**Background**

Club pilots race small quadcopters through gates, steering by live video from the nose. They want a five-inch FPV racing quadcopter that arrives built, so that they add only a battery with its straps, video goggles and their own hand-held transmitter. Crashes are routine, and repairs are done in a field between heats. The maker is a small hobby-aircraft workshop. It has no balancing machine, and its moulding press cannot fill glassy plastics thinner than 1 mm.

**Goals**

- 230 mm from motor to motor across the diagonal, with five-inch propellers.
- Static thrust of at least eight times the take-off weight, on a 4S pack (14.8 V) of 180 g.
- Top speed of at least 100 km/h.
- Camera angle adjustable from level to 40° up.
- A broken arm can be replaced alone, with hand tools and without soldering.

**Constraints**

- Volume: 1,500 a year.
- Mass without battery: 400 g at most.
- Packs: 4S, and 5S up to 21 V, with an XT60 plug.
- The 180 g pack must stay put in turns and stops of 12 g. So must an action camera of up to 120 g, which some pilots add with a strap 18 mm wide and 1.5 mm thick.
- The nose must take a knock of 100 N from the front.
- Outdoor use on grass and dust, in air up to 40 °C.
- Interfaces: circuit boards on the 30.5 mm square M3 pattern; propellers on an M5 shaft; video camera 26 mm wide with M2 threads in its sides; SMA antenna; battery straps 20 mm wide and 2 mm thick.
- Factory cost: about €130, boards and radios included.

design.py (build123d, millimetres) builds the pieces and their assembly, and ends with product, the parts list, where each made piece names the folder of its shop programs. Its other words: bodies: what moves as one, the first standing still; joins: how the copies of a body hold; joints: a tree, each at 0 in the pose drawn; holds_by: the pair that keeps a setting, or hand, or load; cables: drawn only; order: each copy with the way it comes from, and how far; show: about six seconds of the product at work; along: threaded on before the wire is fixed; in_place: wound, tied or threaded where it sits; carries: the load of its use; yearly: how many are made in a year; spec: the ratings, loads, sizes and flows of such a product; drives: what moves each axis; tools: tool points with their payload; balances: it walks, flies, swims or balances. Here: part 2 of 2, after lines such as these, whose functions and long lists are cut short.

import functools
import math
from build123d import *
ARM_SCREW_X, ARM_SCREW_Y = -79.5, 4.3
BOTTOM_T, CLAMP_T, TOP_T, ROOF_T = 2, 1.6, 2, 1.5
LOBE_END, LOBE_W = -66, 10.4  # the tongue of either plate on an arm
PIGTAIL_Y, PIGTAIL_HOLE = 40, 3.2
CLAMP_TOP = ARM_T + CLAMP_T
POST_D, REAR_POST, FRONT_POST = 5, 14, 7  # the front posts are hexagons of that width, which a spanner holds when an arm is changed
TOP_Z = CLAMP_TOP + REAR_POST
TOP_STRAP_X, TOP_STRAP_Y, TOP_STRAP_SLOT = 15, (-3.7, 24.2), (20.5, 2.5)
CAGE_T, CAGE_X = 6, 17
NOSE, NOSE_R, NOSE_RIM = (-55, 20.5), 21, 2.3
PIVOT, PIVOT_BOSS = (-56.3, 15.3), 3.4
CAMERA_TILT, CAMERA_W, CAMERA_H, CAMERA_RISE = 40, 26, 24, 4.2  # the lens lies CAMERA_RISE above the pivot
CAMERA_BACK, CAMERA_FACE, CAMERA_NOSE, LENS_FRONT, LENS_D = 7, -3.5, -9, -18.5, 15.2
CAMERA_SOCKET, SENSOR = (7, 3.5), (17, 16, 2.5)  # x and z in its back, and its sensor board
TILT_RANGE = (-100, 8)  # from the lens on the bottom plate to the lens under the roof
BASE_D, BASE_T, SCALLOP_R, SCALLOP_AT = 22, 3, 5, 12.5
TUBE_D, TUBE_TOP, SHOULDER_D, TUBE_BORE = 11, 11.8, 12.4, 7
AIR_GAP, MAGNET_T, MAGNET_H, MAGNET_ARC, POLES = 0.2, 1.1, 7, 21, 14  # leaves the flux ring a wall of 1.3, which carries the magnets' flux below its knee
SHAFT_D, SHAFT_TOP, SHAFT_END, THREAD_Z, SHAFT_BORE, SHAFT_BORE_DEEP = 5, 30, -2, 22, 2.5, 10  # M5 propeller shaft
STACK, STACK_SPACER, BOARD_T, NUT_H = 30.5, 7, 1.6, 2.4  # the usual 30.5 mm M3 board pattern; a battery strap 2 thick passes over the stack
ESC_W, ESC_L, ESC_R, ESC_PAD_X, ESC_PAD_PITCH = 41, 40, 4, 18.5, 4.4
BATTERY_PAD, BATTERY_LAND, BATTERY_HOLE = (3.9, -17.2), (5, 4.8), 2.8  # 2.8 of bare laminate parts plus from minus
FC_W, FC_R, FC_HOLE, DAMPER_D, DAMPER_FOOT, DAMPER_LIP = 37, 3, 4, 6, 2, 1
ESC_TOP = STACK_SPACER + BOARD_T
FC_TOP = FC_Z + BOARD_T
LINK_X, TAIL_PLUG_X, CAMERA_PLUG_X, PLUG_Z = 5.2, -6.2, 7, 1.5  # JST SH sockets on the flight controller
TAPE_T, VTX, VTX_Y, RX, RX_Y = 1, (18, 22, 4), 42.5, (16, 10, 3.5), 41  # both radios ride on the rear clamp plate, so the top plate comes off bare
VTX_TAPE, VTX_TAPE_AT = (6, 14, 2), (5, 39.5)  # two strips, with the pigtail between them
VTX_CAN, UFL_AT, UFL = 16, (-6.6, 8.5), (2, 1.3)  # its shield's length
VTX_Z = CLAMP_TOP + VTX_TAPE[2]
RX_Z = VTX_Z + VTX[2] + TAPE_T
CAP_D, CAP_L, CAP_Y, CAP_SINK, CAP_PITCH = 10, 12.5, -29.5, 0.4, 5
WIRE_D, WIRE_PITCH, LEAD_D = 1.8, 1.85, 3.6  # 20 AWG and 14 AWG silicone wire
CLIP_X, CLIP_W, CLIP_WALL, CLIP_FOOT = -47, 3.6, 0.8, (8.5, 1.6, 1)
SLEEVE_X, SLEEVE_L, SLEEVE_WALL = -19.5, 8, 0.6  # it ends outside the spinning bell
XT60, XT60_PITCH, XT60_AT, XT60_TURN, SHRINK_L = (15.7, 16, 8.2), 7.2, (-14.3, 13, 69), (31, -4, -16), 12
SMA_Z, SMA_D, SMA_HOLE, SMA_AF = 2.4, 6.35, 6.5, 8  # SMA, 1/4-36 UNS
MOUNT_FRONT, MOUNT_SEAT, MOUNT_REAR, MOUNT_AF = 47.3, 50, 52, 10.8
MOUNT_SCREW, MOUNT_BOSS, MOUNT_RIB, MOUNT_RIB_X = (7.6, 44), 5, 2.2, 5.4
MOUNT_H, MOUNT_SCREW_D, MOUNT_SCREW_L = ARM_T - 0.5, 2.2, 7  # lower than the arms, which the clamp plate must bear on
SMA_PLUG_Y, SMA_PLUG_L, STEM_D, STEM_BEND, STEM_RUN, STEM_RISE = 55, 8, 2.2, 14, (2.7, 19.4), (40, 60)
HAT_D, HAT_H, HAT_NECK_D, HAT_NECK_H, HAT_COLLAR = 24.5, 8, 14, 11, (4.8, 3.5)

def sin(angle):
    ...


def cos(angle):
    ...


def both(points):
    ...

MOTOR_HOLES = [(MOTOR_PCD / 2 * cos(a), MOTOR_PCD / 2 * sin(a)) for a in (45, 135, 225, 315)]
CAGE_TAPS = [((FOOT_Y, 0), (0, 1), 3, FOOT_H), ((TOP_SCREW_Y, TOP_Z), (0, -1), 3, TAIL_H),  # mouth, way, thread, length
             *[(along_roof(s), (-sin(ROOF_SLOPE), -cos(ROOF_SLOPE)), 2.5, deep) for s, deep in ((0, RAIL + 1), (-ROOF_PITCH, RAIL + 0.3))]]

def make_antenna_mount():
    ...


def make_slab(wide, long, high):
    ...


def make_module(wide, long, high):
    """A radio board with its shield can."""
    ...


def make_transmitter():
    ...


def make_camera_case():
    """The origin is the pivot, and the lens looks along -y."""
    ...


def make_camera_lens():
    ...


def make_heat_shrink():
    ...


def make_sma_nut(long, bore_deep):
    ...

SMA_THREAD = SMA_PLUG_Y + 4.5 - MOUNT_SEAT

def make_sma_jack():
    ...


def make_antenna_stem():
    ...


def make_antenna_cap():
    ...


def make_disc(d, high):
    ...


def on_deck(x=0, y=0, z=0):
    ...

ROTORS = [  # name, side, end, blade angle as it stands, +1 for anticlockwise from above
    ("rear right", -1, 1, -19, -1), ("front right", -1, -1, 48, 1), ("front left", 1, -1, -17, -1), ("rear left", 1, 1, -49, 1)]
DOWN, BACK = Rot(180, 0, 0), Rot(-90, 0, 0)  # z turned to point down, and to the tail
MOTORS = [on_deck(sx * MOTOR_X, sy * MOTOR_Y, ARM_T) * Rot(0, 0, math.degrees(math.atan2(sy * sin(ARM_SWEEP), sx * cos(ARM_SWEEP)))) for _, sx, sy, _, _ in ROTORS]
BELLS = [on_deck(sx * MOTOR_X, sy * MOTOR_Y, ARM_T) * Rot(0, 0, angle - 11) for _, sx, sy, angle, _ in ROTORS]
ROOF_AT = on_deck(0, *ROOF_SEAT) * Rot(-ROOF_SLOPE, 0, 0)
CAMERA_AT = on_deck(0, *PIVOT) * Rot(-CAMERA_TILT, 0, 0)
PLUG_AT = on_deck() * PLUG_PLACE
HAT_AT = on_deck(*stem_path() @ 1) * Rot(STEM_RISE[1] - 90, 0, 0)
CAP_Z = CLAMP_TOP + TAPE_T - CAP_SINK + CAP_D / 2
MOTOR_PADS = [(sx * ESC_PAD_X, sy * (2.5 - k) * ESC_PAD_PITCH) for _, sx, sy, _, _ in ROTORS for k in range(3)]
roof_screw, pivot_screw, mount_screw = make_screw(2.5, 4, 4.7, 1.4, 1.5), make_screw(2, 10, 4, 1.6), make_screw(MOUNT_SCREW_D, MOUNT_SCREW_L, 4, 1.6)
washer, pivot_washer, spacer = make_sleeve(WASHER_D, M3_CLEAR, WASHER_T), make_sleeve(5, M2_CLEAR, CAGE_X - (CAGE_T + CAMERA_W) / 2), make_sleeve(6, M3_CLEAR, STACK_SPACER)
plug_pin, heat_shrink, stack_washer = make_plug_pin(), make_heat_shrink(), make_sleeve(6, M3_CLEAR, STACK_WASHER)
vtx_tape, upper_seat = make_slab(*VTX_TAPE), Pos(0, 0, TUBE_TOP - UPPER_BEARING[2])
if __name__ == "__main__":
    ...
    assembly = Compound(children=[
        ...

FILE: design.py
        PLUG_AT * Pos(XT60_PITCH / 2, 0, 0) * BACK * heat_shrink,  # Black heat shrink-1
        PLUG_AT * Pos(-XT60_PITCH / 2, 0, 0) * BACK * make_heat_shrink(),  # Red heat shrink-1
        CAMERA_AT * make_camera_case(),  # Camera case-1
        CAMERA_AT * Pos(0, CAMERA_NOSE, CAMERA_RISE) * Rot(90, 0, 0) * make_camera_lens(),  # Camera lens-1
        CAMERA_AT * Pos(0, 0, CAMERA_RISE) * BACK * make_module(*SENSOR),  # Camera sensor board-1
        *[on_deck(side * CAMERA_W / 2, *PIVOT) * Rot(0, 90 * side, 0) * pivot_washer for side in (1, -1)],  # Pivot washer
        *[on_deck(side * (CAGE_X + CAGE_T / 2), *PIVOT) * Rot(0, 90 * side, 0) * pivot_screw for side in (1, -1)],  # Pivot screw
        *[on_deck(x, y, CLAMP_TOP) * vtx_tape for x, y in both([VTX_TAPE_AT])],  # Transmitter tape
        on_deck(0, VTX_Y, VTX_Z) * make_transmitter(),  # Video transmitter-1
        on_deck(0, RX_Y, RX_Z - TAPE_T) * make_slab(RX[0] - 2, RX[1] - 2, TAPE_T),  # Receiver tape-1
        on_deck(0, RX_Y, RX_Z) * make_module(*RX),  # Receiver-1
        on_deck() * make_antenna_mount(),  # Antenna mount-1
        *[on_deck(x, y, -BOTTOM_T) * DOWN * mount_screw for x, y in both([MOUNT_SCREW])],  # Mount screw
        on_deck(0, MOUNT_SEAT, SMA_Z) * BACK * make_sma_jack(),  # SMA jack-1
        on_deck(0, MOUNT_REAR, SMA_Z) * BACK * make_sma_nut(1.6, 1.6),  # SMA nut-1
        on_deck(0, SMA_PLUG_Y, SMA_Z) * BACK * make_sma_nut(SMA_PLUG_L, 4.5),  # Antenna plug-1
        on_deck() * make_antenna_stem(),  # Antenna stem-1
        HAT_AT * make_antenna_cap(),  # Antenna cap-1
        HAT_AT * Pos(0, 0, HAT_COLLAR[1] + HAT_NECK_H + 3) * make_disc(HAT_D - 2, 0.8),  # Antenna element-1
    ])


# ---------------------------------------------------------------- the product
def copies(name, count, first=1):
    return [f"{name}-{first + k}" for k in range(count)]


def xyz(at, x=0, y=0, z=0):
    return [round(v, 3) for v in (at * Pos(x, y, z)).position]


def way(at, x=0, y=0, z=0):
    return [round(b - a, 4) for a, b in zip(at.position, (at * Pos(x, y, z)).position)]


def stop(at, place, heading, body="frame"):
    return [body, xyz(at, *place), way(at, *heading)]


def deck_stop(place, heading):
    return stop(on_deck(), place, heading)


def cable(d, colour, *stops):
    return {"d": d, "finish": f"{colour} rubber", "through": list(stops)}


def motor_wire(n, k):
    """Phase k of motor n: from its winding along the arm, inside the stack's post, and outward onto its pad."""
    (_, sx, sy, _, _), at, (pad_x, pad_y) = ROTORS[n], MOTORS[n], MOTOR_PADS[3 * n + k]
    side, v, lane, inward = sx * sy, (k - 1) * WIRE_PITCH, 11 - k * WIRE_PITCH, (-1, 0, 0)
    sleeved, flat, bend, high = WIRE_D / 2 + 0.1 + SLEEVE_WALL, WIRE_D / 2 + 0.05, 3.2 * WIRE_D, ESC_TOP + 2.2
    on_arm = [(SLEEVE_X + SLEEVE_L / 2 - 1, v, sleeved), (SLEEVE_X - SLEEVE_L / 2, v, sleeved), (CLIP_X + 10, v, flat), (CLIP_X - 8, v, flat), (LOBE_END - 1, v - 0.4, CLAMP_T + flat + 0.2), (ARM_SCREW_X, v - 1.15, CLAMP_T + 1.6 + flat)]
    row = pad_y if k else pad_y - sy * 0.7  # the outer wire swings wide of the post
    turn = [deck_stop((sx * (lane + bend * (1 - cos(a))), row + sy * bend * (1 - sin(a)), high), (sx * sin(a), -sy * cos(a), 0)) for a in (0, 45, 90)]
    return cable(WIRE_D, "black", stop(at, (-8.6, side * v, 3.3), (-1, 0, -0.7)), *[stop(at, (u, side * w, z), inward) for u, w, z in on_arm],
                 deck_stop((sx * lane, sy * (ESC_L / 2 + 1), high), (0, -sy, 0)), *turn, deck_stop((pad_x, row, high - 0.5), (sx, 0, -0.4)))


FORE, AFT, PLUG_Y, FC_PLUG_Z = (0, -1, 0), (0, 1, 0), FC_W / 2 - 2, FC_TOP + PLUG_Z
PIGTAIL_R, PIGTAIL_Z, UFL_Y, UFL_Z = 3.3, VTX_Z - 0.6, VTX_Y + UFL_AT[1], VTX_Z + 1 + UFL[1]
RX_FRONT, RX_REAR = RX_Y - RX[1] / 2 + 1.2, RX_Y + RX[1] / 2 - 1.2
CAMERA_SLACK = (  # y, z and heading: enough for the whole tilt
    (-42.5, 9.6, AFT), (-39.2, 13, (0, 0, 1)), (-39.2, 17, (0, 0, 1)), (-35.7, 20.5, AFT), (-32.2, 17.2, (0, 0.1, -1)), (-28.5, 13.9, AFT), (-24.5, 16, (0, 1, 1)), (-20.3, FC_PLUG_Z, AFT))
LINK_COLOURS = ("red", "black", "white", "white", "white", "white", "yellow", "green")
CARBON = {"material": "phenolic laminate", "finish": "#2b2c30 plastic"}
ALLOY = "aluminium 7075-T6"
STATOR, CAMERA = "wound stator 2306, 12 slots, 2500 KV, 21 V 40 A", "FPV camera, 1/3 inch CCD, 600 TVL, 2.5 mm lens, 5 V 70 mA"
ANTENNA, PLUG, JACK = "5.8 GHz circularly polarised antenna with SMA plug", "XT60 battery plug, male, 60 A", "SMA bulkhead jack with nut and U.FL pigtail"


def thread(male, d, pitch, start, end):
    return {"male": male, "d": d, "pitch": pitch, "from": list(start), "to": list(end)}


def bought(name, material, finish, grams, **more):
    return {"bought": name, "material": material, "finish": finish, "grams": grams, **more}


def tapped(d, pitch, long):
    return [thread(False, d, pitch, (0, 0, 0), (0, 0, long))]


def rotor_copies(n):
    propeller = f"Propeller {'CCW' if ROTORS[n - 1][4] > 0 else 'CW'}-{(n + 1) // 2}"
    turning = ("Motor shaft", "Bell cap", "Flux ring", "Upper bearing inner ring", "Lower bearing inner ring", "Shim", "Shaft clip", "Propeller nut")
    return [propeller, *[f"{name}-{n}" for name in turning], *magnets(n)]


def magnets(n):
    return copies("Magnet", POLES, POLES * (n - 1) + 1)


def put(names, source=None, travel=30):
    return {"put": [names] if isinstance(names, str) else names, **({"from": list(source), "travel": travel} if source else {})}


ABOVE, BELOW, FOUR = (0, 0, 1), (0, 0, -1), range(1, 5)


def motor_steps(n):
    return [
        {"group": f"bell {n}", "steps": [put(f"Motor shaft-{n}"), put(f"Bell cap-{n}", ABOVE), put(f"Flux ring-{n}", BELOW), put(magnets(n), BELOW)]},
        {"group": f"motor {n}", "steps": [
            put(f"Motor base-{n}"), put([f"Upper bearing outer ring-{n}", f"Upper bearing inner ring-{n}"], ABOVE), put([f"Lower bearing outer ring-{n}", f"Lower bearing inner ring-{n}"], BELOW),
            put([f"Stator core-{n}", f"Stator winding-{n}"], ABOVE), put(f"@bell {n}", ABOVE), put(f"Shim-{n}", BELOW), put(f"Shaft clip-{n}", way(BELLS[n - 1], -1), 25)]}]


product = {
    "name": "FPV racing quadcopter, 230 mm",
    "yearly": 1500,
    "balances": True,
    "pieces": {
        "Bottom plate": {"folder": "bottom_plate", **CARBON},
        "Arm": {"folder": "arm", **CARBON},
        "Clamp plate": {"folder": "clamp_plate", **CARBON},
        "Top plate": {"folder": "top_plate", **CARBON},
        "Roof": {"folder": "roof", **CARBON},
        "Cage side": {"folder": "cage_side", "material": ALLOY, "finish": "aluminium",
                      "threads": [thread(False, d, 0.5 if d == 3 else 0.45, (*at, 0), (at[0] + deep * to[0], at[1] + deep * to[1], 0)) for at, to, d, deep in CAGE_TAPS]},
        "Motor base": {"folder": "motor_base", "material": ALLOY, "finish": "black anodised", "threads": [thread(False, 3, 0.5, (x, y, 0), (x, y, BASE_T)) for x, y in MOTOR_HOLES]},
        "Bell cap": {"folder": "bell_cap", "material": ALLOY, "finish": "#34363b anodised"},
        "Flux ring": {"folder": "flux_ring", "material": "mild steel S235", "finish": "#34363b paint"},
        "Motor shaft": {"folder": "motor_shaft", "material": "stainless steel 420", "finish": "stainless steel", "threads": [thread(True, SHAFT_D, 0.8, (0, 0, THREAD_Z), (0, 0, SHAFT_TOP))]},
        "Propeller CW": {"folder": "propeller_cw", "material": "PC", "finish": "clear"},
        "Propeller CCW": {"folder": "propeller_ccw", "material": "PC", "finish": "clear"},
        "Wire clip": {"folder": "wire_clip", "material": "PA6", "finish": "white plastic"},
        "Antenna mount": {"folder": "antenna_mount", "material": "PA6", "finish": "black plastic"},
        "Speed controller": {"folder": "speed_controller", "material": "FR4", "finish": "black plastic"},
        "Flight controller": {"folder": "flight_controller", "material": "FR4", "finish": "black plastic"},
        "Stator core": bought(STATOR, "electrical steel", "dark green paint", 7.5),
        "Stator winding": bought(STATOR, "copper", "copper", 6),
        "Magnet": bought("arc magnet N52H (120 C), 7 x 4.5 x 1.1, nickel plated", "neodymium", "nickel", 0.26),
        "Upper bearing outer ring": {"bought": "BEARING 684"},
        "Upper bearing inner ring": {"bought": "BEARING 684"},
        "Lower bearing outer ring": bought("ball bearing MR84ZZ, 4 x 8 x 3", "steel", "steel", 0.4),
        "Lower bearing inner ring": bought("ball bearing MR84ZZ, 4 x 8 x 3", "steel", "steel", 0.2),
        "Shim": bought("brass shim washer 4 x 6 x 0.3", "brass", "brass", 0.04),
        "Shaft clip": {"bought": "DIN6799 3.2"},
        "Propeller nut": bought("flanged nylon-insert lock nut M5, low, aluminium", "aluminium", "aluminium", 0.6, threads=tapped(SHAFT_D, 0.8, 5)),
        "Wire sleeve": bought("heat-shrink sleeve 6 mm, 8 long", "rubber", "black rubber", 0.1, flexible=True),
        "Motor screw": {"bought": "ISO7380 M3x10"},
        "Arm screw": {"bought": "ISO7380 M3x12"},
        "Standoff screw": {"bought": "ISO7380 M3x14"},
        "Cage screw": {"bought": "ISO7380 M3x6"},
        "Top screw": {"bought": "ISO7380 M3x6", "finish": "#77736e steel"},
        "Stack screw": {"bought": "ISO7380 M3x22"},
        "Roof screw": {"bought": "ISO7380 M2.5x4", "finish": "#77736e steel"},
        "Pivot screw": {"bought": "ISO7045 M2x10", "finish": "#77736e steel"},
        "Mount screw": bought("thread-forming screw for plastics 2.2 x 7, pan head, blunt end", "steel", "zinc steel", 0.25, threads=[thread(True, MOUNT_SCREW_D, -0.98, (0, 0, 0), (0, 0, -MOUNT_SCREW_L))]),
        "Press nut": {"bought": "CLINCH M3"},  # the broaching kind, whose knurl cuts into laminate; drawn at its hole's size
        "Frame washer": bought("aluminium washer 3.2 x 8 x 1, red anodised", "aluminium", "red anodised", 0.11),
        "Pivot washer": bought("nylon washer 2.2 x 5 x 1", "PA6", "black plastic", 0.02),
        "Rear standoff": bought("aluminium round spacer M3 x 14, threaded, outside 5", "aluminium", "aluminium", 0.5, threads=tapped(3, 0.5, REAR_POST)),
        "Front standoff": bought("aluminium hexagon standoff M3 x 7, female-female, 5 across flats", "aluminium", "#4a5260 anodised", 0.25, threads=tapped(3, 0.5, FRONT_POST)),
        "Stack spacer": bought("round spacer M3 x 7, bore 3.2, outside 6, nylon", "PA6", "black plastic", 0.16),
        "Stack washer": bought("nylon washer 3.2 x 6 x 1", "PA6", "black plastic", 0.02),
        "Stack nut": bought("nylon hexagon nut M3", "PA6", "black plastic", 0.06, threads=tapped(3, 0.5, NUT_H)),
        "Damper": bought("silicone damping grommet M3 for a 4 mm board hole", "silicone", "#b5e0e6 rubber", 0.11, flexible=True),
        "Grommet": bought("rubber grommet for a 10 mm hole, 2 mm panel, bore 7", "rubber", "black rubber", 0.6, flexible=True),
        "Motor wire joint": bought("solder, Sn99Cu1, on a motor pad", "tin", "tin", 0.08),
        "Battery lead joint": bought("solder, Sn99Cu1, on a battery pad", "tin", "tin", 0.25),
        "Capacitor": bought("conductive polymer capacitor 470 uF 35 V, 18 mOhm, 4.5 A ripple, 10 x 12.5", "aluminium", "black plastic", 1.6),
        "Capacitor tape": bought("double-sided foam tape 1 mm, 6 x 8", "foam", "black rubber", 0.02),
        "Transmitter tape": bought("double-sided foam tape 2 mm, 6 x 14", "foam", "black rubber", 0.07),
        "Receiver tape": bought("double-sided foam tape 1 mm, 14 x 8", "foam", "black rubber", 0.05),
        "Black battery lead": bought("silicone wire 14 AWG, black, 95 long", "copper", "black rubber", 2.8),
        "Red battery lead": bought("silicone wire 14 AWG, red, 95 long", "copper", "#d0382e rubber", 2.8),
        "Battery plug": bought(PLUG, "PA6", "#f0a028 plastic", 1.2),
        "Battery plug pin": bought(PLUG, "brass", "gold", 1.1),
        "Black heat shrink": bought("heat-shrink sleeve 5 mm, black, 12 long", "rubber", "black rubber", 0.1, flexible=True),
        "Red heat shrink": bought("heat-shrink sleeve 5 mm, red, 12 long", "rubber", "#c8382e rubber", 0.1, flexible=True),
        # The camera's M2 threads are brass inserts in its case
        "Camera case": bought(CAMERA, "ABS", "#f4622c plastic", 5.5, threads=[
            thread(False, 12, 0.5, (0, CAMERA_NOSE, CAMERA_RISE), (0, CAMERA_FACE, CAMERA_RISE)),
            *[thread(False, 2, 0.4, (side * CAMERA_W / 2, 0, z), (side * (CAMERA_W / 2 - 4), 0, z)) for side in (1, -1) for z in (0, 2 * CAMERA_RISE)]]),
        "Camera lens": bought(CAMERA, "glass", "black plastic", 5, threads=[thread(True, 12, 0.5, (0, 0, 0), (0, 0, -4))]),
        "Camera sensor board": bought(CAMERA, "FR4", "green plastic", 2.5),
        "Video transmitter": bought("video transmitter 5.8 GHz, 48 channels, 25 to 200 mW, 7 to 26 V", "FR4", "black plastic", 4),
        "Receiver": bought("radio receiver 2.4 GHz, two aerials, SBUS, 5 V 70 mA", "FR4", "green plastic", 1.5),
        "SMA jack": bought(JACK, "brass", "gold", 2.5, threads=[thread(True, SMA_D, 0.706, (0, 0, 0), (0, 0, SMA_THREAD))]),
        "SMA nut": bought("SMA panel nut 1/4-36", "brass", "gold", 0.3, threads=tapped(SMA_D, 0.706, 1.6)),
        "Antenna plug": bought(ANTENNA, "brass", "gold", 2.2, threads=tapped(SMA_D, 0.706, 4.5)),
        "Antenna stem": bought(ANTENNA, "copper", "tin", 1.4),
        "Antenna cap": bought(ANTENNA, "ABS", "#26272b plastic", 1.8),
        "Antenna element": bought(ANTENNA, "FR4", "copper", 0.6),
    },
    "bodies": {
        "frame": ["Bottom plate-1"],
        **{f"{ROTORS[n - 1][0]} rotor": rotor_copies(n) for n in FOUR},
        "camera": ["Camera case-1", "Camera lens-1", "Camera sensor board-1", *copies("Pivot screw", 2)],
    },
    "joins": [
        *[[f"{a}-{n}", f"{b}-{n}", how] for n in FOUR for a, b, how in (
            ("Upper bearing outer ring", "Motor base", "glue"), ("Lower bearing outer ring", "Motor base", "glue"), ("Stator core", "Motor base", "glue"),
            ("Bell cap", "Motor shaft", "press"), ("Flux ring", "Bell cap", "press"), ("Wire clip", "Arm", "glue"))],
        *[[magnet, f"{other}-{n}", "glue"] for n in FOUR for magnet in magnets(n) for other in ("Flux ring", "Bell cap")],
        *[[f"Press nut-{n}", f"Clamp plate-{(n + 1) // 2}", "press"] for n in FOUR],
        *[[joint, "Speed controller-1", "solder"] for joint in copies("Motor wire joint", 12) + copies("Battery lead joint", 2)],
        *[[f"{colour} battery lead-1", f"{other}-{n}", "solder"] for n, colour in ((1, "Black"), (2, "Red")) for other in ("Battery lead joint", "Battery plug pin")],
        *[[pin, "Battery plug-1", "press"] for pin in copies("Battery plug pin", 2)],  # knurled and moulded in by the plug's maker
        *[[f"{colour} heat shrink-1", f"{colour} battery lead-1", "crimp"] for colour in ("Black", "Red")],  # shrunk on with hot air
        *[[tape, other, "glue"] for tape, *pair in (("Capacitor tape-1", "Capacitor-1", "Clamp plate-2"), ("Receiver tape-1", "Receiver-1", "Video transmitter-1"),
                                                    *[(strip, "Video transmitter-1", "Clamp plate-1") for strip in copies("Transmitter tape", 2)]) for other in pair],
    ],
    "joints": [
        *[{"name": f"{name} rotor", "type": "hinge", "on": "frame", "moves": f"{name} rotor", "at": xyz(at, z=TUBE_TOP / 2), "axis": [0, 0, spin]} for (name, _, _, _, spin), at in zip(ROTORS, MOTORS)],
        {"name": "camera tilt", "type": "hinge", "on": "frame", "moves": "camera", "at": xyz(CAMERA_AT), "axis": [-1, 0, 0], "range": list(TILT_RANGE), "holds_by": ["Pivot screw-1", "Cage side-1"]},
    ],
    # 2500 KV gives 3.8 mN m an ampere: 0.15 N m at 40 A (13 N of thrust at 25,000 rpm), 0.10 at a lasting 26 A, and 37,000 rpm unloaded at 14.8 V
    "drives": [{"joint": f"{ROTORS[n - 1][0]} rotor", "by": [f"Stator core-{n}", f"Flux ring-{n}"], "rated": 0.1, "peak": 0.15, "speed": 37000 * 6, "brake": False} for n in FOUR],
    "tools": [{"on": "Top plate-1", "at": xyz(on_deck(0, sum(TOP_STRAP_Y) / 2, TOP_Z + TOP_T)), "payload_kg": 0.18}],  # the owner's battery, strapped through the slots
    "carries": [{"on": ["Top plate-1"], "newtons": 21}],  # that battery at 12 g
    # Battery rail: the owner's 4S or 5S pack, 14.8 to 21 V, 40 A a motor in bursts and 60 A lasting in all, by the XT60 plug and two 14 AWG leads to the speed controller, with the capacitor across its pads.
    #   The drives' ratings hold for each motor alone. The flight controller reads the shunts and limits the sum: 160 A for 2 s, which warms the leads by 60 K, then 60 A.
    #   On the board, eight 22 uF ceramics under the half bridges and a suppressor diode keep switching and braking spikes off the 30 V transistors.
    #   The board has no heat sink: it is cooled by the air that flows through the open body, so it bears these currents in flight only.
    #   Each motor: its own MOSFET bridge on the speed controller, by three 20 AWG wires. It brakes electrically and senses the rotor by back EMF.
    #   Flight controller: battery, ground, four DShot signals, current and telemetry by the eight-wire link.
    #   Video transmitter: battery, ground and video from the tail socket, 0.2 A; its output runs by the pigtail to the antenna.
    # 5 V 1 A: step-down converter on the flight controller, for the camera (front socket, 70 mA) and the receiver (tail socket, 70 mA).
    # 3.3 V: one regulator on each board, for the processors, the inertial sensor and the display chip. 9 V: for the gate drivers.
    # Stop: the radio's arming switch, or loss of signal, cuts all four motors; pulling the plug isolates. A racer has no switch or fuse.
    # On 5S the throttle is limited, or a standing motor would draw more than 40 A.
    "cables": [
        *[motor_wire(n, k) for n in range(4) for k in range(3)],
        *[cable(1, colour, deck_stop((side * CAP_PITCH / 2, CAP_Y - 0.3, CAP_Z), (side, 0.8, -0.6)), deck_stop((side * 5.5, CAP_Y + 4, ESC_TOP + 1.6), (side * 0.2, 1, -0.5)),  # the capacitor's own legs, sleeved
                deck_stop((side * (BATTERY_PAD[0] + 1.9), BATTERY_PAD[1] - 1.5, ESC_TOP + 0.5), AFT)) for side, colour in ((-1, "red"), (1, "black"))],
        *[cable(0.8, colour, deck_stop((k - 3.5, ESC_L / 2 - 2, ESC_TOP + PLUG_Z), AFT), deck_stop((k - 3.5, ESC_L / 2 + 1, ESC_TOP + PLUG_Z), AFT), deck_stop((LINK_X / 2 + k - 3.5, ESC_L / 2 + 5, (ESC_TOP + FC_TOP) / 2 + PLUG_Z), (0.6, 0, 1)),
                deck_stop((LINK_X + k - 3.5, ESC_L / 2 + 1, FC_PLUG_Z), FORE), deck_stop((LINK_X + k - 3.5, PLUG_Y, FC_PLUG_Z), FORE)) for k, colour in enumerate(LINK_COLOURS)],
        *[cable(0.8, colour, deck_stop((TAIL_PLUG_X + k - 2.5, PLUG_Y, FC_PLUG_Z), AFT), deck_stop((TAIL_PLUG_X + k - 2.5, PLUG_Y + 6, FC_PLUG_Z), AFT), deck_stop((TAIL_PLUG_X + k - 1.5, PLUG_Y + 10, VTX_Z + 4.5), (0.2, 0.6, -1)),
                deck_stop((TAIL_PLUG_X + k - 0.5, VTX_Y - VTX[1] / 2 + 1.2, VTX_Z + 2), AFT)) for k, colour in enumerate(("red", "black", "yellow"))],
        *[cable(0.8, colour, deck_stop((TAIL_PLUG_X + k + 0.5, PLUG_Y, FC_PLUG_Z), AFT), deck_stop((TAIL_PLUG_X + k + 0.5, PLUG_Y + 6, FC_PLUG_Z), AFT), deck_stop((k - 2, PLUG_Y + 13, FC_PLUG_Z - 1.5), (0.5, 1, 0)),
                deck_stop((k - 1, RX_FRONT, RX_Z + 2), AFT)) for k, colour in enumerate(("red", "black", "white"))],
        *[cable(0.8, colour, stop(CAMERA_AT, (CAMERA_SOCKET[0] + k - 1, CAMERA_BACK - 1.5, CAMERA_SOCKET[1]), AFT, "camera"),
                *[deck_stop((CAMERA_PLUG_X + k - 1, y, z), heading) for y, z, heading in CAMERA_SLACK], deck_stop((CAMERA_PLUG_X + k - 1, -PLUG_Y, FC_PLUG_Z), AFT)) for k, colour in enumerate(("red", "black", "yellow"))],
        cable(1.1, "grey", deck_stop((0, PIGTAIL_Y + PIGTAIL_R, SMA_Z), FORE), deck_stop((0, PIGTAIL_Y, SMA_Z + PIGTAIL_R), ABOVE), deck_stop((0, PIGTAIL_Y + PIGTAIL_R, PIGTAIL_Z), AFT),  # the pigtail, with a loop of slack behind the transmitter
              deck_stop((0, UFL_Y + 4, PIGTAIL_Z), AFT), deck_stop((UFL_AT[0] / 2, UFL_Y + 4 + PIGTAIL_R, (PIGTAIL_Z + UFL_Z) / 2), (-1, 0, 0.45)), deck_stop((UFL_AT[0], UFL_Y + 4, UFL_Z), FORE), deck_stop((UFL_AT[0], UFL_Y, UFL_Z - 0.2), FORE)),
        cable(1.1, "light grey", deck_stop((-4, RX_REAR, RX_Z + 2), AFT), deck_stop((-4.2, 64, 16.2), (-0.1, 1, 0.2)), deck_stop((-6, 73.5, 20.6), (-0.1, 1, 0.8)), deck_stop((-8.2, 81.5, 26), (-0.4, 1, 0.6))),
        cable(1.1, "light grey", deck_stop((4, RX_REAR, RX_Z + 2), AFT), deck_stop((5.5, 61, 17), (0.35, 1, 0.15)), deck_stop((9.8, 68, 18.5), (0.9, 1, 0.2)), deck_stop((17.8, 79, 22.2), (0.5, 1, 0.5))),
    ],
    "order": [
        *[step for n in FOUR for step in motor_steps(n)],
        *[{"group": f"clamp {n}", "steps": [put(f"Clamp plate-{n}"), put(copies("Press nut", 2, 2 * n - 1), ABOVE)]} for n in (1, 2)],
        {"group": "antenna socket", "steps": [put("Antenna mount-1"), put("SMA jack-1", FORE), put("SMA nut-1", AFT)]},
        {"group": "flight stack", "steps": [put("Flight controller-1"), put(copies("Damper", 4), BELOW)]},
        {"group": "camera", "steps": [put(["Camera case-1", "Camera lens-1", "Camera sensor board-1"])]},
        put("Bottom plate-1"),
        *[put(arm, ABOVE) for arm in copies("Arm", 4)],
        put("@antenna socket", ABOVE),
        put(copies("Mount screw", 2), BELOW),
        put("@clamp 1", ABOVE),
        put("@clamp 2", ABOVE),
        put(copies("Frame washer", 8), BELOW),
        put(copies("Arm screw", 4) + copies("Standoff screw", 4), BELOW),
        put(copies("Rear standoff", 2) + copies("Front standoff", 2), ABOVE),
        *[put(f"@motor {n}", ABOVE) for n in FOUR],
        put(copies("Frame washer", 16, 11), BELOW),
        put(copies("Motor screw", 16), BELOW),
        {"put": copies("Wire sleeve", 4), "in_place": "threaded"},
        put(copies("Frame washer", 4, 27), BELOW),
        put(copies("Stack screw", 4), BELOW),
        put(copies("Stack spacer", 4), ABOVE),
        put("Speed controller-1", ABOVE),
        put(copies("Stack washer", 4), ABOVE),
        put(copies("Stack nut", 4), ABOVE),
        put(copies("Motor wire joint", 12) + copies("Battery lead joint", 2), ABOVE),
        put(copies("Wire clip", 4), ABOVE),
        put(["Capacitor tape-1", *copies("Transmitter tape", 2)], ABOVE),
        put(["Capacitor-1", "Video transmitter-1"], ABOVE),  # the pigtail is plugged in from above, with the body still open
        put("Receiver tape-1", ABOVE),
        put("Receiver-1", ABOVE),
        *[{"put": [name], "in_place": "threaded"} for name in ("Black battery lead-1", "Red battery lead-1")],
        {"put": ["Grommet-1"], "along": "Red battery lead-1"},
        put(["Black heat shrink-1", "Red heat shrink-1"], way(PLUG_AT, y=1), 20),
        put(["Battery plug-1", *copies("Battery plug pin", 2)], way(PLUG_AT, y=1), 10),
        put("@flight stack", ABOVE),
        put(copies("Stack nut", 4, 5), ABOVE),
        put(copies("Cage side", 2), ABOVE, 45),
        put(copies("Frame washer", 2, 9), BELOW),
        put(copies("Cage screw", 2), BELOW),
        put("@camera", ABOVE, 45),
        put(copies("Pivot washer", 2), ABOVE),
        put("Pivot screw-1", (1, 0, 0), 12),
        put("Pivot screw-2", (-1, 0, 0), 12),
        put("Top plate-1", AFT, 90),
        put(copies("Top screw", 4), ABOVE, 15),
        put("Roof-1", way(ROOF_AT, z=1), 15),
        put(copies("Roof screw", 4), way(ROOF_AT, z=1), 10),
        put(["Antenna plug-1", "Antenna stem-1", "Antenna cap-1", "Antenna element-1"], AFT),  # tightened upright with a spanner, to 0.6 N m
        put(copies("Propeller CW", 2) + copies("Propeller CCW", 2), ABOVE),
        put(copies("Propeller nut", 4), ABOVE),
    ],
    "show": [
        {"move": {"camera tilt": -50}, "seconds": 0.7},
        {"move": {"camera tilt": 6}, "seconds": 0.7},
        {"move": {"camera tilt": 0}, "seconds": 0.3},
        {"move": {f"{name} rotor": 360 for name, *_ in ROTORS}, "seconds": 1},
        {"move": {f"{name} rotor": 2160 for name, *_ in ROTORS}, "seconds": 2, "steady": True},
        {"move": {f"{name} rotor": 3600 + 360 * spin for name, *_, spin in ROTORS}, "seconds": 1.5, "steady": True},
    ],
    "spec": {"grams": 345, "volts": 14.8, "mates": [["Speed controller-1", "holes 30.5"], ["Motor shaft-1", "M5"]],
             "loads": [{"on": "Motor shaft-1", "newtons": 20, "way": list(ABOVE)},  # a propeller's thrust: about 13 N on 4S, and up to 20 N on 5S
                       {"joint": f"{ROTORS[0][0]} rotor", "newton_metres": 0.15},
                       {"on": "Cage side-1", "newtons": 100, "way": list(AFT), "at": xyz(on_deck(CAGE_X, NOSE[0] - NOSE_R, NOSE[1]))}]},  # a knock on the nose
}
